**Background**
We supply end tools to builders of take-out robots for injection moulding machines. They need a soft two-finger gripper, worked by the robot's vacuum, to lift small bottles and similar round mouldings. Many have ribbed or open tops, so a suction cup finds no seal on them. We expect to sell 3,000 a year.

**Goals**
- Hold a 100 g part of 25 to 33 mm diameter, dry, with threefold margin against slipping, over the whole supply range.
- Touch its sides only in the top 25 mm, without marking them, at up to 80 °C.
- When vented, open by itself and clear a 33 mm part by at least 0.5 mm a side.
- Give way by at least 8 mm if the robot comes in too low, press on the part with no more than 15 N, and return in any attitude with the part held.
- Keep the line of the fingers within 5° of a reference on the mount, also after worn fingers are changed.
- Let worn fingers be changed by hand at the machine.

**Constraints**
- Mount: robot brackets 3 to 10 mm thick with a 16.5 mm hole, for M16 × 1.5 fittings.
- Air: polyurethane hose, 8 mm outside and 5 mm inside; -0.4 to -0.7 bar to grip, at most +0.2 bar to release.
- Size: 55 mm diameter and 130 mm overall length. Mass: 160 g.
- Withstand, one at a time: 300 N upward when the give is used up; a 150 N sideways knock on the rigid body above the fingers; 150 N downward when worn fingers are pulled off; 70 N sideways from a snagged hose.

---

### What each finger must deliver

A 100 g part weighs 0.98 N. Held threefold by two fingers, at an assumed friction of 0.8 for dry plastic on soft rubber, it needs 3 × 0.98 / (2 × 0.8) = 1.84 N from each. The hard case is the 25 mm part at -0.4 bar, where the fingers bend furthest on the least vacuum.

### Getting that force from a weak vacuum

| Question | Option | Result |
|---|---|---|
| Finger drive | Two hollow bending fingers | Between a 33 mm part and the 55 mm limit, 11 mm a side leaves a chamber about 8 deep and 20 wide. 40 kPa × 160 mm² × 4 mm arm / 18.5 mm length = 1.4 N, before the rubber's stiffness. Too weak |
| | Hard jaws on pivots, pulled by a diaphragm | Strong enough, but needs pivots, return springs and soft pads |
| | **One rubber cup with fingers under its floor** | 40 kPa on a floor 38 mm across gives 45 N to share |
| Air path | Hose port on the moving body | The hose passes outside the bracket and pulls the fingers sideways |
| | **Hollow sliding stem** | No sliding seal |
| Keeping line | Hexagonal stem | Needs a hexagonal bearing |
| | **Round stem, pin in keyway** | Takes a standard round bush |
| Holding the cup | Clamp band | Needs a tool |
| | **Bead snapped into a groove** | Changed by hand |

Vacuum lifts the cup's floor, the bulge around it rolls, and the finger roots tilt inward. Vented, the rubber springs back. Housing, actuator, return spring and fingers are one moulding.

### Making the fold bend and the waist stand

The bulge wall is 2.5 mm, so it folds; the waist is 4 mm, so it stands. The floor is 2 mm. Twenty-four ribs, 1.8 mm high, steady the fold and leave the middle of the floor free.

The fingers are curved blades, 18.5 mm long and about 4 mm thick, over a 74° arc. Their inner faces lie on a 35 mm circle, 1 mm a side clear of the largest part. Root fillets of 1.5 mm resist tearing.

The plug that closes the cup also limits it. Its 22 mm hub stands 11 mm above the resting floor and stops it before the bulge turns inside out. Crossed grooves keep the air way open there. A 28 mm boss, 3 mm inside the waist, backs it against buckling.

Estimated force per finger, still to be tested:

| Part diameter | -0.4 bar | -0.6 bar |
|---|---|---|
| 33 mm | 6.7 N | 9 N |
| 29 mm | 2.4 N | 4.6 N |
| 24 mm | 1.3 N | 2.3 N |

Below -0.6 bar the floor rests on the hub and little force is added.

### Holding rubber on against the release pulse

At +0.2 bar the cup is pushed off with 20 kPa × 1,134 mm² = 23 N. Its 35 mm neck stretches over a 38 mm spigot, and a square-backed bead hooks into a groove 2 mm deep. I estimate that it holds 1 bar new and 0.5 bar aged. Line pressure would blow it off, so the release pulse needs its own regulator.

### Ten millimetres of give

The 7.95 mm stem runs in an oiled bronze bush, 15 mm long. The spring has 0.8 mm wire, 11.7 mm mean diameter and five active coils: 70,000 × 0.8⁴ / (8 × 11.7³ × 5) = 0.45 N/mm. Compressed from 32 mm to 19.5 mm it gives 5.6 N, and 10.1 N after 10 mm more.

With the tool level, the 1 N weight of a part 48 mm tall acts 84 mm beyond the bush, and the moving tool's 1 N about 30 mm beyond. The bush's ends then carry about 17 N together; at friction 0.12 that drags 2 N, well under 5.6 N.

A pin in the keyway ends the way in, before the spring is solid. A polyurethane washer under the stem's head ends the way out.

- **300 N upward:** 300 N × 0.76 mm / 2.52 mm³ = 90 MPa of bending in the pin's 2.95 mm nose, against about 200 MPa yield for stainless 303, and about 100 MPa of pressure on the keyway's end.
- **150 N sideways at the plug's lower end, the worst place:** 47 mm from the bush, 7,050 N mm / 48.3 mm³ = 146 MPa in the stem, against about 300 MPa for drawn brass bar.
- **150 N downward:** the stem nut's 1 N m gives about 1 / (0.2 × 0.006) = 830 N of clamping, so the joint stays shut. Even both loads added give only 980 N / 13 mm² = 75 MPa in the drilled tail. The 9 mm head can't pass the bushing's 8.2 mm bore.
- **70 N at the hose:** worst with the stem fully in and the keyway above the bush. 70 N × 24.9 mm gives just under 50 MPa.

### Keeping the fingers in line

The bushing has a flat parallel to the line of the fingers. From it the chain runs through pin, keyway, a flat on the stem's tail, the plug's window and two notches that take lugs in the cup. Play adds up to about 0.3° at the plated keyway, 2.4° at the tail and 0.4° at the lugs. Tightening the stem nut fixes the largest share, so a new cup returns to the same line.

### Materials and making at 3,000 a year

This volume justifies a rubber mould; the metal pieces come from bar or wire without dedicated tooling.

| Piece | Material | Process and what it asks |
|---|---|---|
| Finger cup | Silicone, Shore A 60 | Transfer moulded; seam at the bulge's widest line, neck stretched off the core |
| Plug | Aluminium 6061-T6, anodised | Turned in two set-ups; window, notches and grooves milled in one |
| Stem | Brass C360, nickel plated | Turned from 9 mm hexagon bar, drilled from both ends; keyway and flat milled in one set-up |
| Bushing | Brass C360, nickel plated | Turned and threaded; flat and pin hole cut in one set-up |
| Locknuts (2) | Brass C360, nickel plated | Turned from hexagon bar |
| Collar | Brass C360, nickel plated | Turned |
| Guide pin | Stainless 303 | Turned |
| Spring | Stainless 304 | Coiled, closed ends |

Silicone stands the heat and stays elastic. The plug is about 18 cm³: 50 g in aluminium, but over 150 g in brass, nearly the whole mass limit.

Bought: bronze bush 8 × 10 × 15, polyurethane washer 7 × 11 × 1, thin M6 × 0.75 nut, nitrile O-ring 7.5 × 1.5. The O-ring seals stem to plug, where nothing slides. The hose goes on 6.6 mm barbs and needs a slack loop for the stroke.

### Assembly and changing a cup

1. Press the bush into the bushing on a sizing mandrel and run on the nuts.
2. Put the washer in its groove, then the stem in from above.
3. Press in the guide pin.
4. Add spring and collar from below, then the plug with its O-ring.
5. Tighten the stem nut through the plug's 16 mm pocket with thread locker, holding the stem's head with a 9 mm spanner.
6. Wet the cup's neck with alcohol and push it on.

In service only step 6 is repeated. To mount the tool, the upper nut comes off over the 11 mm washer and the head.

### Where the brief is met, and where it isn't

| Target | Verdict |
|---|---|
| 100 g held threefold, 25 to 33 mm | To be tested. By estimate met from 29 mm up at -0.4 bar, and throughout at -0.6 bar. **Missed** at the small end at -0.4 bar: about twofold on 24 mm. Before release, parts under 29 mm need a second cup, with its fingers on a 31 mm circle and a mould of its own. On 25 mm they then close 3 mm a side, as they now do on 29 mm, which should give about 2.4 N; to be tested |
| Top 25 mm only | Met: fingers 18.5 mm long |
| No marks, 80 °C | Silicone suits the heat; marking to be tested |
| Clears 33 mm by 0.5 mm | Met as drawn: 1 mm, about 0.7 mm after stem play. Moulding tolerance and the rubber's set have 0.2 mm left; to be measured on aged cups, and if they take more, the fingers need a wider circle |
| Gives 8 mm, 15 N at most | Met: 10 mm, about 12 N with drag |
| Returns in any attitude | Met by calculation: 5.6 N against at most about 3 N of weight and drag |
| Line within 5° | About 3° by nominal play, but not shown with tolerances: each 0.05 mm more at the tail's flat adds about 1.7°. Before release, flat and window need close limits, or the plug's notches must be lined up with the bushing's flat while the stem nut is tightened |
| Fingers changed by hand | Needs no tool; effort to be tested |
| Bracket and hose | Met: the 21 mm bushing takes two 4.5 mm nuts and a 10 mm plate; barbs for 8 × 5 hose |
| +0.2 bar release | To be tested, above all on aged cups |
| 55 mm, 130 mm | Met: 47.4 and 113.9 mm |
| 160 g | Met by estimate: 110 to 145 g |
| Four loads | Met for the metal pieces by the stresses above; the rubber floor, squeezed between part and hub at 300 N, is to be tested |

Three weak spots remain. The part drops if vacuum fails, so the robot needs a check valve and vacuum switch. Mould release can halve the friction; then 29 mm needs -0.6 bar and smaller parts lose their margin. The buyer has still to say whether parts will carry it; if so, the cup needs a wider floor for more force. The tool has no relief valve against line pressure, which could shoot the cup at someone nearby. Before release, the hose needs one near the tool, shut at 0.2 bar and keeping the pressure at the line's full flow under two-thirds of what aged cups hold in test; its size has to be worked out. The model doesn't yet include this valve or the second cup for parts under 29 mm.

design.py (build123d, millimetres) builds the pieces and their assembly, and ends with product, the parts list, where each made piece names the folder of its shop programs. Its other words: bodies: what moves as one, the first standing still; joins: how the copies of a body hold; joints: a tree, each at 0 in the pose drawn; loose: taken away before the rest moves; flexible: thin and springy; stops: copies that meet at the end of a range; springs: their two ends; order: each copy with the way it comes from, and how far; show: about six seconds of the product at work; stands: false if it is held, hung or bolted down; mounted: what a wall, door or bench holds; prop: only held or worked on; part_of: the larger machine; limbs: a latch, tab or flap that bends as part of its piece; yearly: how many are made in a year; spec: the ratings, loads, sizes and flows of such a product; drives: what moves each axis; tools: tool points with their payload; tolerances: datums, sizes and fits that matter, by piece.

FILE: design.py
"""Two-finger silicone vacuum gripper on a spring buffer stem, holding a small bottle.

Vacuum passes down the hollow stem into the shut cup. The membrane rises up to 13 mm, the bulge
rolls, and both fingers tilt inward until they meet the work or each other.
Vented, the rubber springs back clear of the work; a pulse of pressure speeds this up.
"""
import math

from build123d import *


EDGE = 0.3  # broken edges and small lead-ins
LEAD_IN = 0.5

# Finger cup, silicone of Shore A 60; z = 0 is the membrane's underside
CUP_H = 36
RIM_D = 45
WAIST_D, WAIST_Z, WAIST_BLEND = 42, 19, 3
BULGE_D, BULGE_R = 47, 14.5
HEEL_R = 3
SEAM_Z, SEAM_H = 8.5, 0.2  # the mould parts at the bulge's widest line
NECK_WALL = 4  # stiff, so that the fingers close before the waist gives
BULGE_WALL = 2.5  # the fold that lets the finger roots tilt
MEMBRANE_T = 2
RIBS, RIB_ARC, RIB_H = 24, 4, 1.8  # steady the fold, yet low enough to leave the vacuum's work to the fingers
RIB_TOE_R, RIB_RAMP = 11.5, 1.5  # clear of the plug's hub
NECK_STRETCH = 3  # the free bore, 8 % under the spigot, is drawn into it; fitted, the neck widens instead
NECK_TAPER = 4
INNER_ROUND = 1.5
BEAD_H, BEAD_W = 2, 3.5  # its square back hooks into the plug, and pressure draws it tighter
BEAD_LAND, BEAD_LEAD = 1.5, 1.2  # from the rim to the bead, and the ramp that leads it on
BEAD_ROUND = 0.5  # also on the lip that it hooks behind
LUG_R, LUG_ROUND = 14.5, 0.6  # a lug above each finger clocks the cup in a notch of the plug
LUG_PLAY, LUG_RAMP = 0.2, 3
FINGERS = 2
FINGER_L, FINGER_ARC = 18.5, 74
FINGER_ROOT_T, FINGER_TIP_T = 4, 3.8
FINGER_ROUND = 1.2
ROOT_R = 1.5  # against tearing
GRIP_D = 35  # between the vented fingers, which clear the work by 1 a side
CLOSE, SPREAD = 32, 5  # degrees without work, under vacuum and at the release pulse
GRIP_BAR, RELEASE_BAR = -0.6, 0.2  # the robot's regulators give -0.4 to -0.7 to grip and no more than 0.2 to release

# Plug; z = 0 is its top face
FLANGE_D, FLANGE_T = 41, 4
FLANGE_SEAM = 0.6  # the chamfer that parts the flange from the rubber
SPIGOT_D, SPIGOT_L = 38, 10
SPIGOT_LEAD_W, SPIGOT_LEAD_L = 1.8, 3
NOTCH_W, NOTCH_R = 5, 15  # for the lugs of the stretched neck; they lie in the lead-in, below the seal
BOSS_D, BOSS_L, BOSS_ROUND = 28, 9, 1.5  # backs the cup's waist, so that a deep vacuum can't buckle it
HUB_D, HUB_L, HUB_ROUND = 22, 13, 1  # stops the membrane before the bulge can turn inside out
POCKET_D = 16  # room for a socket on the stem nut
VENT_W, VENT_DEPTH = 3, 1.5  # crossed grooves keep the air way open when the membrane lies on the hub

# Joint of stem and plug: the journal is the pilot, a flat clocks it, and a thin nut ISO 4035 M6 x 0.75 draws it onto a ledge
SOCKET_L, LEDGE_T = 7, 2.5
TAIL_D, TAIL_PITCH, TAIL_L = 6, 0.75, 6.5
TAIL_RUN_OUT = 1.2
TAIL_FLAT, FLAT_PLAY = 2.4, 0.05  # from the axis
WINDOW_W, MILL_R = 6.4, 1.5
STEM_NUT_AF, STEM_NUT_T = 10, 3
ORING_D, ORING_CORD = 7.5, 1.5
GLAND_D, GLAND_W, GLAND_LAND = 10.4, 2, 1.5  # squeezes the ring by 18 %

# Stem, in one piece with its head and hose barbs; z = 0 is the shoulder that seats in the plug
STEM_D = 8
STEM_PLAY = 0.05  # in liner and plug, 0.04 once plated
STEM_LEAD_W, STEM_LEAD_L = 0.25, 0.9  # leads into liner and O-ring
HEAD_AF, HEAD_H = 9, 3  # a spanner holds the stem here
NIPPLE_NECK_D, NIPPLE_NECK_L = 5.4, 2.4
BARB_D, BARB_L, BARB_LAND = 6.6, 3.5, 0.2  # for polyurethane tube 8 x 5
BARBS, BARB_ROOT, NIPPLE_TIP_D = 2, 0.8, 4.6
AIR_D = 3
STROKE = 10

# A pin in a greased keyway keeps the fingers in line with the bushing's flat, and ends the stroke
KEYWAY_W, KEYWAY_FLOOR = 3, 2.6  # the floor from the axis
KEYWAY_SPARE = 0.5  # so that the stop washer ends the way out
KEY_PLAY, KEY_AIR = 0.05, 0.3  # beside and under the pin's nose; the fingers can turn 0.3 degrees each way
PIN_D, PIN_PRESS, PIN_BODY_L = 4, 0.04, 2.8  # pressed in flush with the flat, in a hole that is H7 after plating
PIN_BEVEL_W, PIN_BEVEL_L = 1, 0.2  # keeps its outer rim down at the thread's root, so that a locknut runs over it
PIN_EDGE = 0.1

# Stop washer: it cushions the return, and lies in a groove under the head
WASHER_D, WASHER_T = 11, 1
WASHER_BORE = 7

# Collar: the spring's lower seat
COLLAR_D, COLLAR_T = 13, 1.5
COLLAR_BORE = 8.1
PILOT_D, PILOT_H = 10.4, 0.8  # centres the spring's end coil

# Spring
WIRE_D, SPRING_D, SPRING_L, SPRING_COILS = 0.8, 12.5, 19.5, 5
SPRING_FREE = 32  # 5.6 N as fitted, 10.1 N at full stroke; level, with 100 g, the oiled liner drags 2 N

# Bushing and locknuts: M16 x 1.5 to ISO 261, for a bracket hole of 16.5
MOUNT_D, MOUNT_PITCH = 16, 1.5
THREAD_ANGLE, THREAD_DEPTH, THREAD_ROOT = 60, 0.92, 0.25  # the nuts' threads are plain at the major diameter
BUSH_L, BUSH_CHAMFER = 21, 1
BUSH_FLAT = 7  # from the axis, at the back; it lies along the line of the fingers, and can key the bushing in its bracket
BUSH_BORE_D, BUSH_MOUTH = 8.2, 0.2  # clear of the stem, which runs in the liner alone
LINER_D, LINER_L, LINER_PRESS = 10, 15, 0.02  # r7 in a seat that is H7 after plating
LINER_BORE = 8.02  # F7 as bought; pressed in on a sizing mandrel, it closes by 0.015 to 8 H7
LINER_SEAT = 14  # the rest of the liner stands out and centres the spring
NUT_AF, NUT_T = 22, 4.5  # thin nuts of three turns; in use a bracket up to 10 thick lies between them
NUT_FACE_D, NUT_CHAMFER_ANGLE = 21.5, 30
NUT_TURNS = (-3, -8)

# The work: a tablet bottle with a ribbed cap
BOTTLE_D = 33
BOTTLE_H, BOTTLE_HEEL, BOTTLE_SHOULDER = 41, 3, 1.8
BOTTLE_NECK_D, BOTTLE_WALL = 29, 0.8  # the cap's thread is left off
CAP_H, CAP_GAP = 6, 0.8
CAP_TOP_T, CAP_CHAMFER, CAP_AIR = 1, 1, 0.2
CAP_RIBS, CAP_FLUTE_R, CAP_FLUTE_DEPTH = 108, 1, 0.08
LIFT = 25

# Heights in the assembly
CAP_Z = BOTTLE_H + CAP_GAP
CUP_Z = CAP_Z + CAP_H + CAP_AIR
PLUG_Z = CUP_Z + CUP_H + FLANGE_T
STEM_Z = PLUG_Z - SOCKET_L
SPRING_Z = PLUG_Z + COLLAR_T
BUSH_Z = SPRING_Z + SPRING_L
NUT_Z = BUSH_Z + BUSH_CHAMFER
WASHER_Z = BUSH_Z + BUSH_L

# Lengths that follow
SPIGOT_END = FLANGE_T + SPIGOT_L
PLUG_H = SPIGOT_END + HUB_L
POCKET_TOP = SOCKET_L + LEDGE_T
JOURNAL_D = STEM_D - STEM_PLAY
JOURNAL_L = WASHER_Z - STEM_Z
HEAD_Z = JOURNAL_L + WASHER_T
STEM_TOP = HEAD_Z + HEAD_H + NIPPLE_NECK_L + BARBS * BARB_L
PIN_H = (LINER_SEAT + BUSH_L) / 2  # above the bushing's lower face
PIN_L = BUSH_FLAT - KEYWAY_FLOOR - KEY_AIR
KEYWAY_LOW = BUSH_Z + PIN_H - STROKE - STEM_Z  # the centres of its round ends
KEYWAY_HIGH = KEYWAY_LOW + STROKE + KEYWAY_SPARE

STANDING = (Align.CENTER, Align.CENTER, Align.MIN)


def corner(section, r, z):
    """The corner of a half section that lies nearest to radius r and height z."""
    return section.vertices().sort_by_distance((r, z, 0))[0]


def bulge_radius(z, wall=0):
    """Radius of the bulge at height z, a wall's thickness under its skin."""
    return BULGE_D / 2 - BULGE_R + math.sqrt((BULGE_R - wall) ** 2 - (z - SEAM_Z) ** 2)


def bulge_top(r, wall=0):
    """Height at which the bulge has narrowed again to radius r."""
    return SEAM_Z + math.sqrt((BULGE_R - wall) ** 2 - (r - BULGE_D / 2 + BULGE_R) ** 2)


def make_finger():
    """A curved blade about +x; its root runs up into the bulge."""
    inner = GRIP_D / 2
    with BuildPart() as finger:
        with BuildSketch(Plane.XZ.rotated((0, 0, -FINGER_ARC / 2))):
            Polygon((inner, -FINGER_L), (inner + FINGER_TIP_T, -FINGER_L), (inner + FINGER_ROOT_T, HEEL_R), (inner, HEEL_R), align=None)
        revolve(axis=Axis.Z, revolution_arc=FINGER_ARC)
        fillet([edge for edge in finger.edges() if edge.center().Z < 0], FINGER_ROUND)
    return finger.part


def make_cup_skin():
    """The cup's outside as one solid: flared neck, bulge, mould seam and fingers."""
    heel = (bulge_radius(0), 0)
    crease = (WAIST_D / 2, bulge_top(WAIST_D / 2))
    with BuildPart() as skin:
        with BuildSketch(Plane.XZ) as section:
            with BuildLine():
                Polyline((RIM_D / 2, CUP_H), (0, CUP_H), (0, 0), heel)
                ThreePointArc(heel, (BULGE_D / 2, SEAM_Z), crease)
                Line(crease, (WAIST_D / 2, WAIST_Z))
                TangentArc((WAIST_D / 2, WAIST_Z), (RIM_D / 2, CUP_H), tangent=(0, 1))
            make_face()
            fillet(corner(section, *heel), HEEL_R)
            fillet(corner(section, *crease), WAIST_BLEND)
            chamfer(corner(section, RIM_D / 2, CUP_H), EDGE)
            with Locations((BULGE_D / 2, SEAM_Z)):
                RegularPolygon(SEAM_H, 4)
        revolve(axis=Axis.Z)
        with PolarLocations(0, FINGERS):
            add(make_finger())
        fillet(skin.edges(Select.NEW), ROOT_R)
    return skin.part


def make_rib():
    """One inner rib about +x, along the membrane and up the bulge; its back lies in the wall."""
    top, edge = MEMBRANE_T + RIB_H, BULGE_D / 2 - BULGE_WALL - RIB_H
    with BuildPart() as rib:
        with BuildSketch(Plane.XZ.rotated((0, 0, -RIB_ARC / 2))) as section:
            Polygon((RIB_TOE_R, 0), (BULGE_D / 2, 0), (BULGE_D / 2, WAIST_Z), (edge, WAIST_Z), (edge, top),
                    (RIB_TOE_R + RIB_RAMP, top), (RIB_TOE_R, MEMBRANE_T + EDGE), align=None)
            fillet(corner(section, edge, top), INNER_ROUND)
        revolve(axis=Axis.Z, revolution_arc=RIB_ARC)
    return rib.part


def make_lug():
    """One lug inside the neck, about +x; its back lies in the wall."""
    end = CUP_H - SPIGOT_L
    top, back = end + SPIGOT_LEAD_L - LUG_PLAY, SPIGOT_D / 2
    with BuildPart() as lug:
        with BuildSketch(Plane.XZ):
            Polygon((LUG_R, top), (LUG_R, end), (back, end - 2 * LUG_RAMP), (back, top), align=None)
        extrude(amount=(NOTCH_W - LUG_PLAY) / 2, both=True)
        fillet([edge for edge in lug.edges() if edge.center().X < back - LUG_ROUND], LUG_ROUND)
    return lug.part


def make_chamber():
    """The room inside the cup, less the ribs, and the bead and lugs that go into the plug."""
    bore = (SPIGOT_D - NECK_STRETCH) / 2
    waist = WAIST_D / 2 - NECK_WALL
    seat_z = CUP_H - SPIGOT_L + SPIGOT_LEAD_L
    bead_top = CUP_H - BEAD_LAND
    bead_back = [(bore, bead_top - BEAD_W), (bore - BEAD_H, bead_top - BEAD_W)]
    floor = (bulge_radius(MEMBRANE_T, BULGE_WALL), MEMBRANE_T)
    crease = (waist, bulge_top(waist, BULGE_WALL))
    with BuildPart() as chamber:
        with BuildSketch(Plane.XZ) as section:
            with BuildLine():
                Polyline(crease, (waist, seat_z - NECK_TAPER), (bore, seat_z), *bead_back, (bore - BEAD_H, bead_top - BEAD_LEAD), (bore, bead_top),
                         (bore, CUP_H - LEAD_IN), (bore + LEAD_IN, CUP_H), (0, CUP_H), (0, MEMBRANE_T), floor)
                ThreePointArc(floor, (BULGE_D / 2 - BULGE_WALL, SEAM_Z), crease)
            make_face()
            fillet(corner(section, *floor), INNER_ROUND)
            fillet(corner(section, *crease), WAIST_BLEND)
            fillet([corner(section, *point) for point in bead_back], BEAD_ROUND)
        revolve(axis=Axis.Z)
        with PolarLocations(0, RIBS):
            add(make_rib(), mode=Mode.SUBTRACT)
        with PolarLocations(0, FINGERS):
            add(make_lug(), mode=Mode.SUBTRACT)
    return chamber.part


def make_finger_cup():
    with BuildPart() as cup:
        add(make_cup_skin())
        add(make_chamber(), mode=Mode.SUBTRACT)
    return cup.part


def make_plug():
    r, spigot, boss, hub, pocket = FLANGE_D / 2, SPIGOT_D / 2, BOSS_D / 2, HUB_D / 2, POCKET_D / 2
    groove_top, boss_end = -FLANGE_T - BEAD_LAND, -SPIGOT_END - BOSS_L
    lip = (spigot, groove_top - BEAD_W)
    with BuildPart() as plug:
        with BuildSketch(Plane.XZ) as section:
            Polygon((0, -SOCKET_L), (0, -POCKET_TOP), (pocket, -POCKET_TOP), (pocket, -PLUG_H), (hub, -PLUG_H),
                    (hub, boss_end), (boss, boss_end), (boss, -SPIGOT_END),
                    (spigot - SPIGOT_LEAD_W, -SPIGOT_END), (spigot, SPIGOT_LEAD_L - SPIGOT_END), lip, (spigot - BEAD_H, groove_top - BEAD_W),
                    (spigot - BEAD_H, groove_top), (spigot, groove_top), (spigot, -FLANGE_T), (r, -FLANGE_T), (r, 0),
                    (STEM_D / 2, 0), (STEM_D / 2, -SOCKET_L), align=None)
            chamfer([corner(section, r, 0), corner(section, STEM_D / 2, 0)], EDGE)
            chamfer(corner(section, r, -FLANGE_T), FLANGE_SEAM)
            fillet(corner(section, *lip), BEAD_ROUND)
            fillet(corner(section, boss, boss_end), BOSS_ROUND)
            fillet([corner(section, pocket, -PLUG_H), corner(section, hub, -PLUG_H)], HUB_ROUND)
            with Locations((0, -GLAND_LAND)):
                Rectangle(GLAND_D / 2, GLAND_W, align=(Align.MIN, Align.MAX), mode=Mode.SUBTRACT)
        revolve(axis=Axis.Z)
        with BuildSketch(Plane.XY.offset(-POCKET_TOP)) as window:
            with BuildLine():
                flat = TAIL_FLAT + FLAT_PLAY
                Polyline((WINDOW_W / 2, 0), (WINDOW_W / 2, flat), (-WINDOW_W / 2, flat), (-WINDOW_W / 2, 0))
                CenterArc((0, 0), WINDOW_W / 2, 180, 180)
            make_face()
            fillet(window.vertices().group_by(Axis.Y)[-1], MILL_R)
        extrude(amount=LEDGE_T, mode=Mode.SUBTRACT)
        with BuildSketch(Plane.XY.offset(-SPIGOT_END)):
            with PolarLocations(NOTCH_R, FINGERS):
                RectangleRounded(spigot, NOTCH_W, MILL_R, align=(Align.MIN, Align.CENTER))
        extrude(amount=SPIGOT_LEAD_L, mode=Mode.SUBTRACT)
        with BuildSketch(Plane.XY.offset(-PLUG_H)):
            Rectangle(FLANGE_D, VENT_W)
            Rectangle(VENT_W, FLANGE_D)
        extrude(amount=VENT_DEPTH, mode=Mode.SUBTRACT)
    return plug.part


def barb_outline():
    """Radius and height along the nipple's neck and barbs, from the head to the tip."""
    neck, barb = NIPPLE_NECK_D / 2, BARB_D / 2
    points = [(neck, HEAD_Z)]
    for k in range(BARBS):
        z = HEAD_Z + HEAD_H + NIPPLE_NECK_L + k * BARB_L
        points += [(neck, z), (barb, z), (barb, z + BARB_LAND), (neck, z + BARB_L - BARB_ROOT)]
    return [*points[:-1], (NIPPLE_TIP_D / 2, STEM_TOP)]


def make_stem():
    """The keyway, the tail's flat and one flat of the head all face +y."""
    r, tail, groove = JOURNAL_D / 2, TAIL_D / 2, WASHER_BORE / 2
    with BuildPart() as stem:
        with BuildSketch(Plane.XZ) as section:
            Polygon((0, -TAIL_L), (tail, -TAIL_L), (tail, 0), (r - STEM_LEAD_W, 0), (r, STEM_LEAD_L), (r, JOURNAL_L),
                    (groove, JOURNAL_L), (groove, HEAD_Z), *barb_outline(), (0, STEM_TOP), align=None)
            chamfer(corner(section, tail, -TAIL_L), LEAD_IN)
        revolve(axis=Axis.Z)
        with BuildSketch(Plane.XY.offset(HEAD_Z)):
            RegularPolygon(HEAD_AF / 2, 6, major_radius=False)
        extrude(amount=HEAD_H)
        with Locations((0, 0, STEM_TOP)):
            Hole(AIR_D / 2)
        with BuildSketch(Plane.XZ.offset(-KEYWAY_FLOOR)):
            SlotCenterPoint((0, (KEYWAY_LOW + KEYWAY_HIGH) / 2), (0, KEYWAY_HIGH), KEYWAY_W)
        extrude(amount=-r, mode=Mode.SUBTRACT)
        with BuildSketch(Plane.XZ.offset(-TAIL_FLAT)):
            Rectangle(STEM_D, TAIL_L, align=(Align.CENTER, Align.MAX))
        extrude(amount=-tail, mode=Mode.SUBTRACT)
    return stem.part


def make_stem_nut():
    with BuildPart() as nut:
        with BuildSketch():
            RegularPolygon(STEM_NUT_AF / 2, 6, major_radius=False)
            Circle(TAIL_D / 2, mode=Mode.SUBTRACT)
        extrude(amount=STEM_NUT_T)
    return nut.part


def make_collar():
    r, bore, top = COLLAR_D / 2, COLLAR_BORE / 2, COLLAR_T + PILOT_H
    with BuildPart() as collar:
        with BuildSketch(Plane.XZ) as section:
            Polygon((bore, 0), (r, 0), (r, COLLAR_T), (PILOT_D / 2, COLLAR_T), (PILOT_D / 2, top), (bore, top), align=None)
            chamfer([corner(section, *point) for point in ((r, 0), (r, COLLAR_T), (PILOT_D / 2, top), (bore, top))], EDGE)
        revolve(axis=Axis.Z)
    return collar.part


def make_guide_pin():
    """z = 0 is its outer face; the nose points to -z."""
    r, nose = (PIN_D + PIN_PRESS) / 2, (KEYWAY_W - KEY_PLAY) / 2
    with BuildPart() as pin:
        with BuildSketch(Plane.XZ) as section:
            Polygon((0, 0), (0, -PIN_L), (nose, -PIN_L), (nose, -PIN_BODY_L), (r, -PIN_BODY_L), (r, -PIN_BEVEL_L),
                    (r - PIN_BEVEL_W, 0), align=None)
            chamfer(corner(section, r, -PIN_BODY_L), EDGE)
            chamfer(corner(section, nose, -PIN_L), PIN_EDGE)
        revolve(axis=Axis.Z)
    return pin.part


def make_spring():
    with BuildPart() as spring:
        with BuildSketch():
            Circle(SPRING_D / 2)
            Circle(SPRING_D / 2 - WIRE_D, mode=Mode.SUBTRACT)
        extrude(amount=SPRING_L)
    return spring.part


def make_thread_turn():
    root, depth = MOUNT_D / 2 - THREAD_DEPTH, 1.1 * THREAD_DEPTH
    mouth = THREAD_ROOT / 2 + depth * math.tan(math.radians(THREAD_ANGLE / 2))
    with BuildPart() as turn:
        with BuildLine() as path:
            Helix(MOUNT_PITCH, MOUNT_PITCH, MOUNT_D / 2)
        with BuildSketch(Plane.XZ):
            Polygon((root, -THREAD_ROOT / 2), (root + depth, -mouth), (root + depth, mouth), (root, THREAD_ROOT / 2), align=None)
        sweep(path=path.line, is_frenet=True)
    return turn.part


def make_bushing():
    r = MOUNT_D / 2
    turn = make_thread_turn()
    with BuildPart() as bushing:
        with BuildSketch(Plane.XZ) as section:
            Polygon((LINER_D / 2, 0), (r, 0), (r, BUSH_L), (BUSH_BORE_D / 2, BUSH_L), (BUSH_BORE_D / 2, LINER_SEAT),
                    (LINER_D / 2, LINER_SEAT), align=None)
            chamfer([corner(section, r, 0), corner(section, r, BUSH_L)], BUSH_CHAMFER)
            chamfer(corner(section, LINER_D / 2, 0), EDGE)
            chamfer(corner(section, BUSH_BORE_D / 2, BUSH_L), BUSH_MOUTH)
        revolve(axis=Axis.Z)
        for k in range(-1, math.ceil(BUSH_L / MOUNT_PITCH) + 1):
            with Locations((0, 0, k * MOUNT_PITCH)):
                add(turn, mode=Mode.SUBTRACT)
        back = Plane((0, BUSH_FLAT, PIN_H), x_dir=(1, 0, 0), z_dir=(0, 1, 0))
        split(bisect_by=back, keep=Keep.BOTTOM)
        with Locations(back):
            CounterSinkHole(PIN_D / 2, PIN_D / 2 + BUSH_MOUTH, BUSH_FLAT, 90)
    return bushing.part


def make_liner():
    with BuildPart() as liner:
        with BuildSketch():
            Circle((LINER_D + LINER_PRESS) / 2)
            Circle(LINER_BORE / 2, mode=Mode.SUBTRACT)
        extrude(amount=LINER_L)
        chamfer(liner.edges().filter_by(GeomType.CIRCLE), EDGE)
    return liner.part


def make_locknut():
    reach = NUT_AF / 2 / math.cos(math.radians(30)) + EDGE
    drop = (reach - NUT_FACE_D / 2) * math.tan(math.radians(NUT_CHAMFER_ANGLE))
    with BuildPart() as nut:
        with BuildSketch():
            RegularPolygon(NUT_AF / 2, 6, major_radius=False)
        extrude(amount=NUT_T)
        with BuildSketch(Plane.XZ) as section:
            Polygon((MOUNT_D / 2, 0), (NUT_FACE_D / 2, 0), (reach, drop), (reach, NUT_T - drop), (NUT_FACE_D / 2, NUT_T),
                    (MOUNT_D / 2, NUT_T), align=None)
            chamfer([corner(section, MOUNT_D / 2, z) for z in (0, NUT_T)], EDGE)
        revolve(axis=Axis.Z, mode=Mode.INTERSECT)
    return nut.part


def make_stop_washer():
    with BuildPart() as washer:
        with BuildSketch():
            Circle(WASHER_D / 2)
            Circle(WASHER_BORE / 2, mode=Mode.SUBTRACT)
        extrude(amount=WASHER_T)
    return washer.part


def make_o_ring():
    with BuildPart() as ring:
        Torus((ORING_D + ORING_CORD) / 2, ORING_CORD / 2)
    return ring.part


def make_bottle():
    r, neck = BOTTLE_D / 2, BOTTLE_NECK_D / 2
    top = CAP_Z + CAP_H - CAP_TOP_T
    with BuildPart() as bottle:
        for wall, mode in ((0, Mode.ADD), (BOTTLE_WALL, Mode.SUBTRACT)):
            with BuildSketch(Plane.XZ) as section:
                Polygon((0, wall), (r - wall, wall), (r - wall, BOTTLE_H - wall), (neck - wall, BOTTLE_H - wall),
                        (neck - wall, top), (0, top), align=None)
                fillet(corner(section, r, 0), BOTTLE_HEEL - wall)
                fillet(corner(section, r, BOTTLE_H), BOTTLE_SHOULDER - wall)
            revolve(axis=Axis.Z, mode=mode)
    return bottle.part


def make_bottle_cap():
    with BuildPart() as cap:
        Cylinder(BOTTLE_D / 2, CAP_H, align=STANDING)
        chamfer(cap.edges().sort_by(Axis.Z)[-1], CAP_CHAMFER)
        with BuildSketch():
            with PolarLocations(BOTTLE_D / 2 + CAP_FLUTE_R - CAP_FLUTE_DEPTH, CAP_RIBS):
                Circle(CAP_FLUTE_R)
        extrude(amount=CAP_H, mode=Mode.SUBTRACT)
        Cylinder(BOTTLE_NECK_D / 2, CAP_H - CAP_TOP_T, align=STANDING, mode=Mode.SUBTRACT)
    return cap.part


if __name__ == "__main__":
    locknut = make_locknut()
    assembly = Compound(children=[
        Location((0, 0, BUSH_Z)) * make_bushing(),  # Bushing-1
        Location((0, 0, BUSH_Z + LINER_SEAT - LINER_L)) * make_liner(),  # Liner-1
        *[Location((0, 0, NUT_Z + k * NUT_T), (0, 0, turn)) * locknut for k, turn in enumerate(NUT_TURNS)],  # Locknut
        Location((0, BUSH_FLAT, BUSH_Z + PIN_H), (-90, 0, 0)) * make_guide_pin(),  # Guide pin-1
        Location((0, 0, SPRING_Z)) * make_spring(),  # Spring-1
        Location((0, 0, STEM_Z)) * make_stem(),  # Stem-1
        Location((0, 0, WASHER_Z)) * make_stop_washer(),  # Stop washer-1
        Location((0, 0, PLUG_Z)) * make_collar(),  # Collar-1
        Location((0, 0, PLUG_Z - GLAND_LAND - GLAND_W / 2)) * make_o_ring(),  # O-ring-1
        Location((0, 0, PLUG_Z)) * make_plug(),  # Plug-1
        Location((0, 0, PLUG_Z - POCKET_TOP - STEM_NUT_T)) * make_stem_nut(),  # Stem nut-1
        Location((0, 0, CUP_Z)) * make_finger_cup(),  # Finger cup-1
        Location((0, 0, 0)) * make_bottle(),  # Bottle-1
        Location((0, 0, CAP_Z)) * make_bottle_cap(),  # Bottle cap-1
    ])

UP, DOWN, BACK = [0, 0, 1], [0, 0, -1], [0, 1, 0]
TOUCH = round(math.degrees(math.atan((GRIP_D - BOTTLE_D) / 2 / FINGER_L)), 1)  # here the fingers meet the bottle
SIDES = {"left finger": -1, "right finger": 1}


def thread(male, d, pitch, z0, z1):
    return {"male": male, "d": d, "pitch": pitch, "from": [0, 0, z0], "to": [0, 0, z1]}


def finger_limb(name, side):
    """All of one finger below the membrane, which turns about the middle of its root; closing is positive."""
    x0, x1 = sorted((side * GRIP_D / 4, side * BULGE_D / 2))
    return {"name": name, "of": "Finger cup-1", "box": [[x0, -GRIP_D / 2, -FINGER_L - 1], [x1, GRIP_D / 2, -0.1]],
            "at": [side * (GRIP_D + FINGER_ROOT_T) / 2, 0, CUP_Z], "axis": [0, side, 0], "range": [-SPREAD, CLOSE]}


def both_fingers(angle):
    """One chamber moves the fingers, so they always go together."""
    return dict.fromkeys(SIDES, angle)


product = {
    "name": "Two-finger silicone vacuum gripper with spring buffer",
    "yearly": 3000,
    "pieces": {
        "Finger cup": {"folder": "finger_cup", "material": "silicone", "finish": "#5e1f3a plastic", "flexible": True},
        "Plug": {"folder": "plug", "material": "aluminium 6061-T6", "finish": "#c9bb62 anodised"},
        "Stem": {"folder": "stem", "material": "brass C360", "finish": "nickel",
                 "threads": [thread(True, TAIL_D, TAIL_PITCH, -TAIL_RUN_OUT, -TAIL_L)]},
        "Bushing": {"folder": "bushing", "material": "brass C360", "finish": "nickel",
                    "threads": [thread(True, MOUNT_D, MOUNT_PITCH, 0, BUSH_L)]},
        "Locknut": {"folder": "locknut", "material": "brass C360", "finish": "nickel",
                    "threads": [thread(False, MOUNT_D, MOUNT_PITCH, 0, NUT_T)]},
        "Collar": {"folder": "collar", "material": "brass C360", "finish": "nickel"},
        "Guide pin": {"folder": "guide_pin", "material": "stainless steel 303", "finish": "stainless steel"},
        "Spring": {"folder": "spring", "material": "stainless steel 304", "finish": "stainless steel"},
        "Liner": {"bought": "oiled sintered bronze plain bush 8 x 10 x 15", "material": "sintered bronze", "finish": "bronze", "grams": 2.8},
        "Stop washer": {"bought": "polyurethane damping washer 7 x 11 x 1, Shore A 95", "material": "TPU", "finish": "#d0404c plastic", "grams": 0.1},
        "Stem nut": {"bought": "ISO4035 M6x0.75"},
        "O-ring": {"bought": "ORING 7.5x1.5", "material": "rubber NBR"},
        "Bottle": {"bought": "tablet bottle 30 ml with cap", "material": "HDPE", "finish": "white plastic", "grams": 4.5, "prop": True},
        "Bottle cap": {"bought": "tablet bottle 30 ml with cap", "material": "PP", "finish": "white plastic", "grams": 1.5, "prop": True},
    },
    "bodies": {
        "mount": ["Bushing-1", "Liner-1", "Guide pin-1", "Locknut-1", "Locknut-2"],
        "stem": ["Stem-1", "Stop washer-1", "Collar-1", "O-ring-1", "Plug-1", "Stem nut-1", "Finger cup-1"],
        "work": ["Bottle-1", "Bottle cap-1"],
    },
    "joins": [
        ["Liner-1", "Bushing-1", "press"],
        ["Guide pin-1", "Bushing-1", "press"],
        ["Finger cup-1", "Plug-1", "snap"],  # neck and bead hold 1 bar when new, and 0.5 when age has halved their grip
        ["Stem nut-1", "Stem-1", "glue"],  # 1 N m against the stem's head, with removable thread locker, below the O-ring
    ],
    "joints": [
        {"name": "buffer", "type": "slide", "on": "mount", "moves": "stem", "at": [0, 0, BUSH_Z], "axis": UP, "range": [0, STROKE]},
        {"name": "bottle", "type": "slide", "on": "stem", "moves": "work", "at": [0, 0, CUP_Z], "axis": DOWN, "range": [0, LIFT], "loose": True},
    ],
    "limbs": [finger_limb(name, side) for name, side in SIDES.items()],
    "stops": [{"joint": "buffer", "at": 0, "between": ["Stop washer-1", "Bushing-1"]},
              {"joint": "buffer", "at": STROKE, "between": ["Stem-1", "Guide pin-1"]}],
    "springs": [{"copy": "Spring-1", "from": ["stem", [0, 0, SPRING_Z]], "to": ["mount", [0, 0, BUSH_Z]]}],
    # Supply: air only, through the stem into the cup. Hose, valve, ejector, vacuum switch and stop circuit are the robot's;
    # the release pulse comes from a regulator of its own, never from the ejector's blow-off at line pressure.
    # At -0.6 bar each finger presses with 9 N on work of 33, 4.6 N on 29 and 2.3 N on 24; at -0.4 bar with 6.7, 2.4 and 1.3 N.
    # With friction 0.8, 100 g is held threefold on 29 and more from -0.4 bar, and on 24 from -0.6 bar; with 0.4, 29 needs -0.6 bar.
    # Rated and peak are a finger's force on work of 29, at -0.6 and -0.7 bar, times the length at which its hinge's tip touches.
    # One chamber is the actuator of both fingers, which can't move apart from each other; it is listed once for each
    "drives": [{"joint": name, "by": ["Finger cup-1", name], "rated": 0.08, "peak": 0.082, "speed": 130} for name in SIDES],
    "tools": [{"on": "Finger cup-1", "at": [0, 0, CUP_Z - FINGER_L / 2], "payload_kg": 0.1}],
    "order": [
        {"group": "guide", "steps": [
            {"put": ["Bushing-1"]},
            {"put": ["Liner-1"], "from": DOWN, "travel": 10},
            {"put": ["Locknut-1"], "from": DOWN, "travel": 10},
            {"put": ["Locknut-2"], "from": UP, "travel": 20}]},
        {"group": "rod", "steps": [
            {"put": ["Stem-1"]},
            {"put": ["Stop washer-1"], "from": DOWN, "travel": 60}]},
        {"group": "lid", "steps": [
            {"put": ["Plug-1"]},
            {"put": ["O-ring-1"], "from": UP, "travel": 5}]},
        {"put": ["@guide"]},
        {"put": ["@rod"], "from": UP, "travel": 60},
        {"put": ["Guide pin-1"], "from": BACK, "travel": 8},
        {"put": ["Spring-1"], "from": DOWN, "travel": 40},
        {"put": ["Collar-1"], "from": DOWN, "travel": 20},
        {"put": ["@lid"], "from": DOWN, "travel": 15},
        {"put": ["Stem nut-1"], "from": DOWN, "travel": 20},
        {"put": ["Finger cup-1"], "from": DOWN, "travel": 25},
        {"put": ["Bottle-1", "Bottle cap-1"], "from": DOWN, "travel": LIFT},
    ],
    "show": [
        {"move": {"bottle": LIFT}, "seconds": 0.7},
        {"move": both_fingers(CLOSE), "seconds": 0.8},
        {"move": both_fingers(0), "seconds": 0.7},
        {"move": {"bottle": 0}, "seconds": 0.7},
        {"move": {"buffer": STROKE}, "seconds": 0.7},
        {"move": both_fingers(TOUCH), "seconds": 0.4},
        {"move": {"buffer": 0}, "seconds": 1},
        {"move": both_fingers(-SPREAD), "seconds": 0.5},
        {"move": both_fingers(0), "seconds": 0.5},
    ],
    "stands": False,
    "mounted": ["Bushing-1"],
    "part_of": "take-out robot of an injection moulding machine",
    "tolerances": {"Bushing": {"features": [{"at": [LINER_D / 2, 0, LINER_SEAT / 2], "size": "H7"}]}},  # only its press fit keeps the liner in
    "spec": {
        "grams": 128,
        "mates": [["Bushing-1", "M16x1.5"]],
        "loads": [
            {"on": "Plug-1", "newtons": 300, "way": UP},  # the buffer run onto its stop
            {"on": "Plug-1", "newtons": 150, "way": [1, 0, 0]},  # a knock from the side
            {"on": "Plug-1", "newtons": 150, "way": DOWN},  # a worn cup pulled off
            {"on": "Stem-1", "newtons": 70, "way": [1, 0, 0], "at": [0, 0, STEM_Z + STEM_TOP - BARB_L]},  # a snagged hose
        ],
        "flows": [{"of": "air", "bar": bar, "in": [0, 0, STEM_Z + STEM_TOP - 1], "out": [0, 0, CUP_Z + SEAM_Z], "bore": 2}
                  for bar in (GRIP_BAR, RELEASE_BAR)],
    },
}
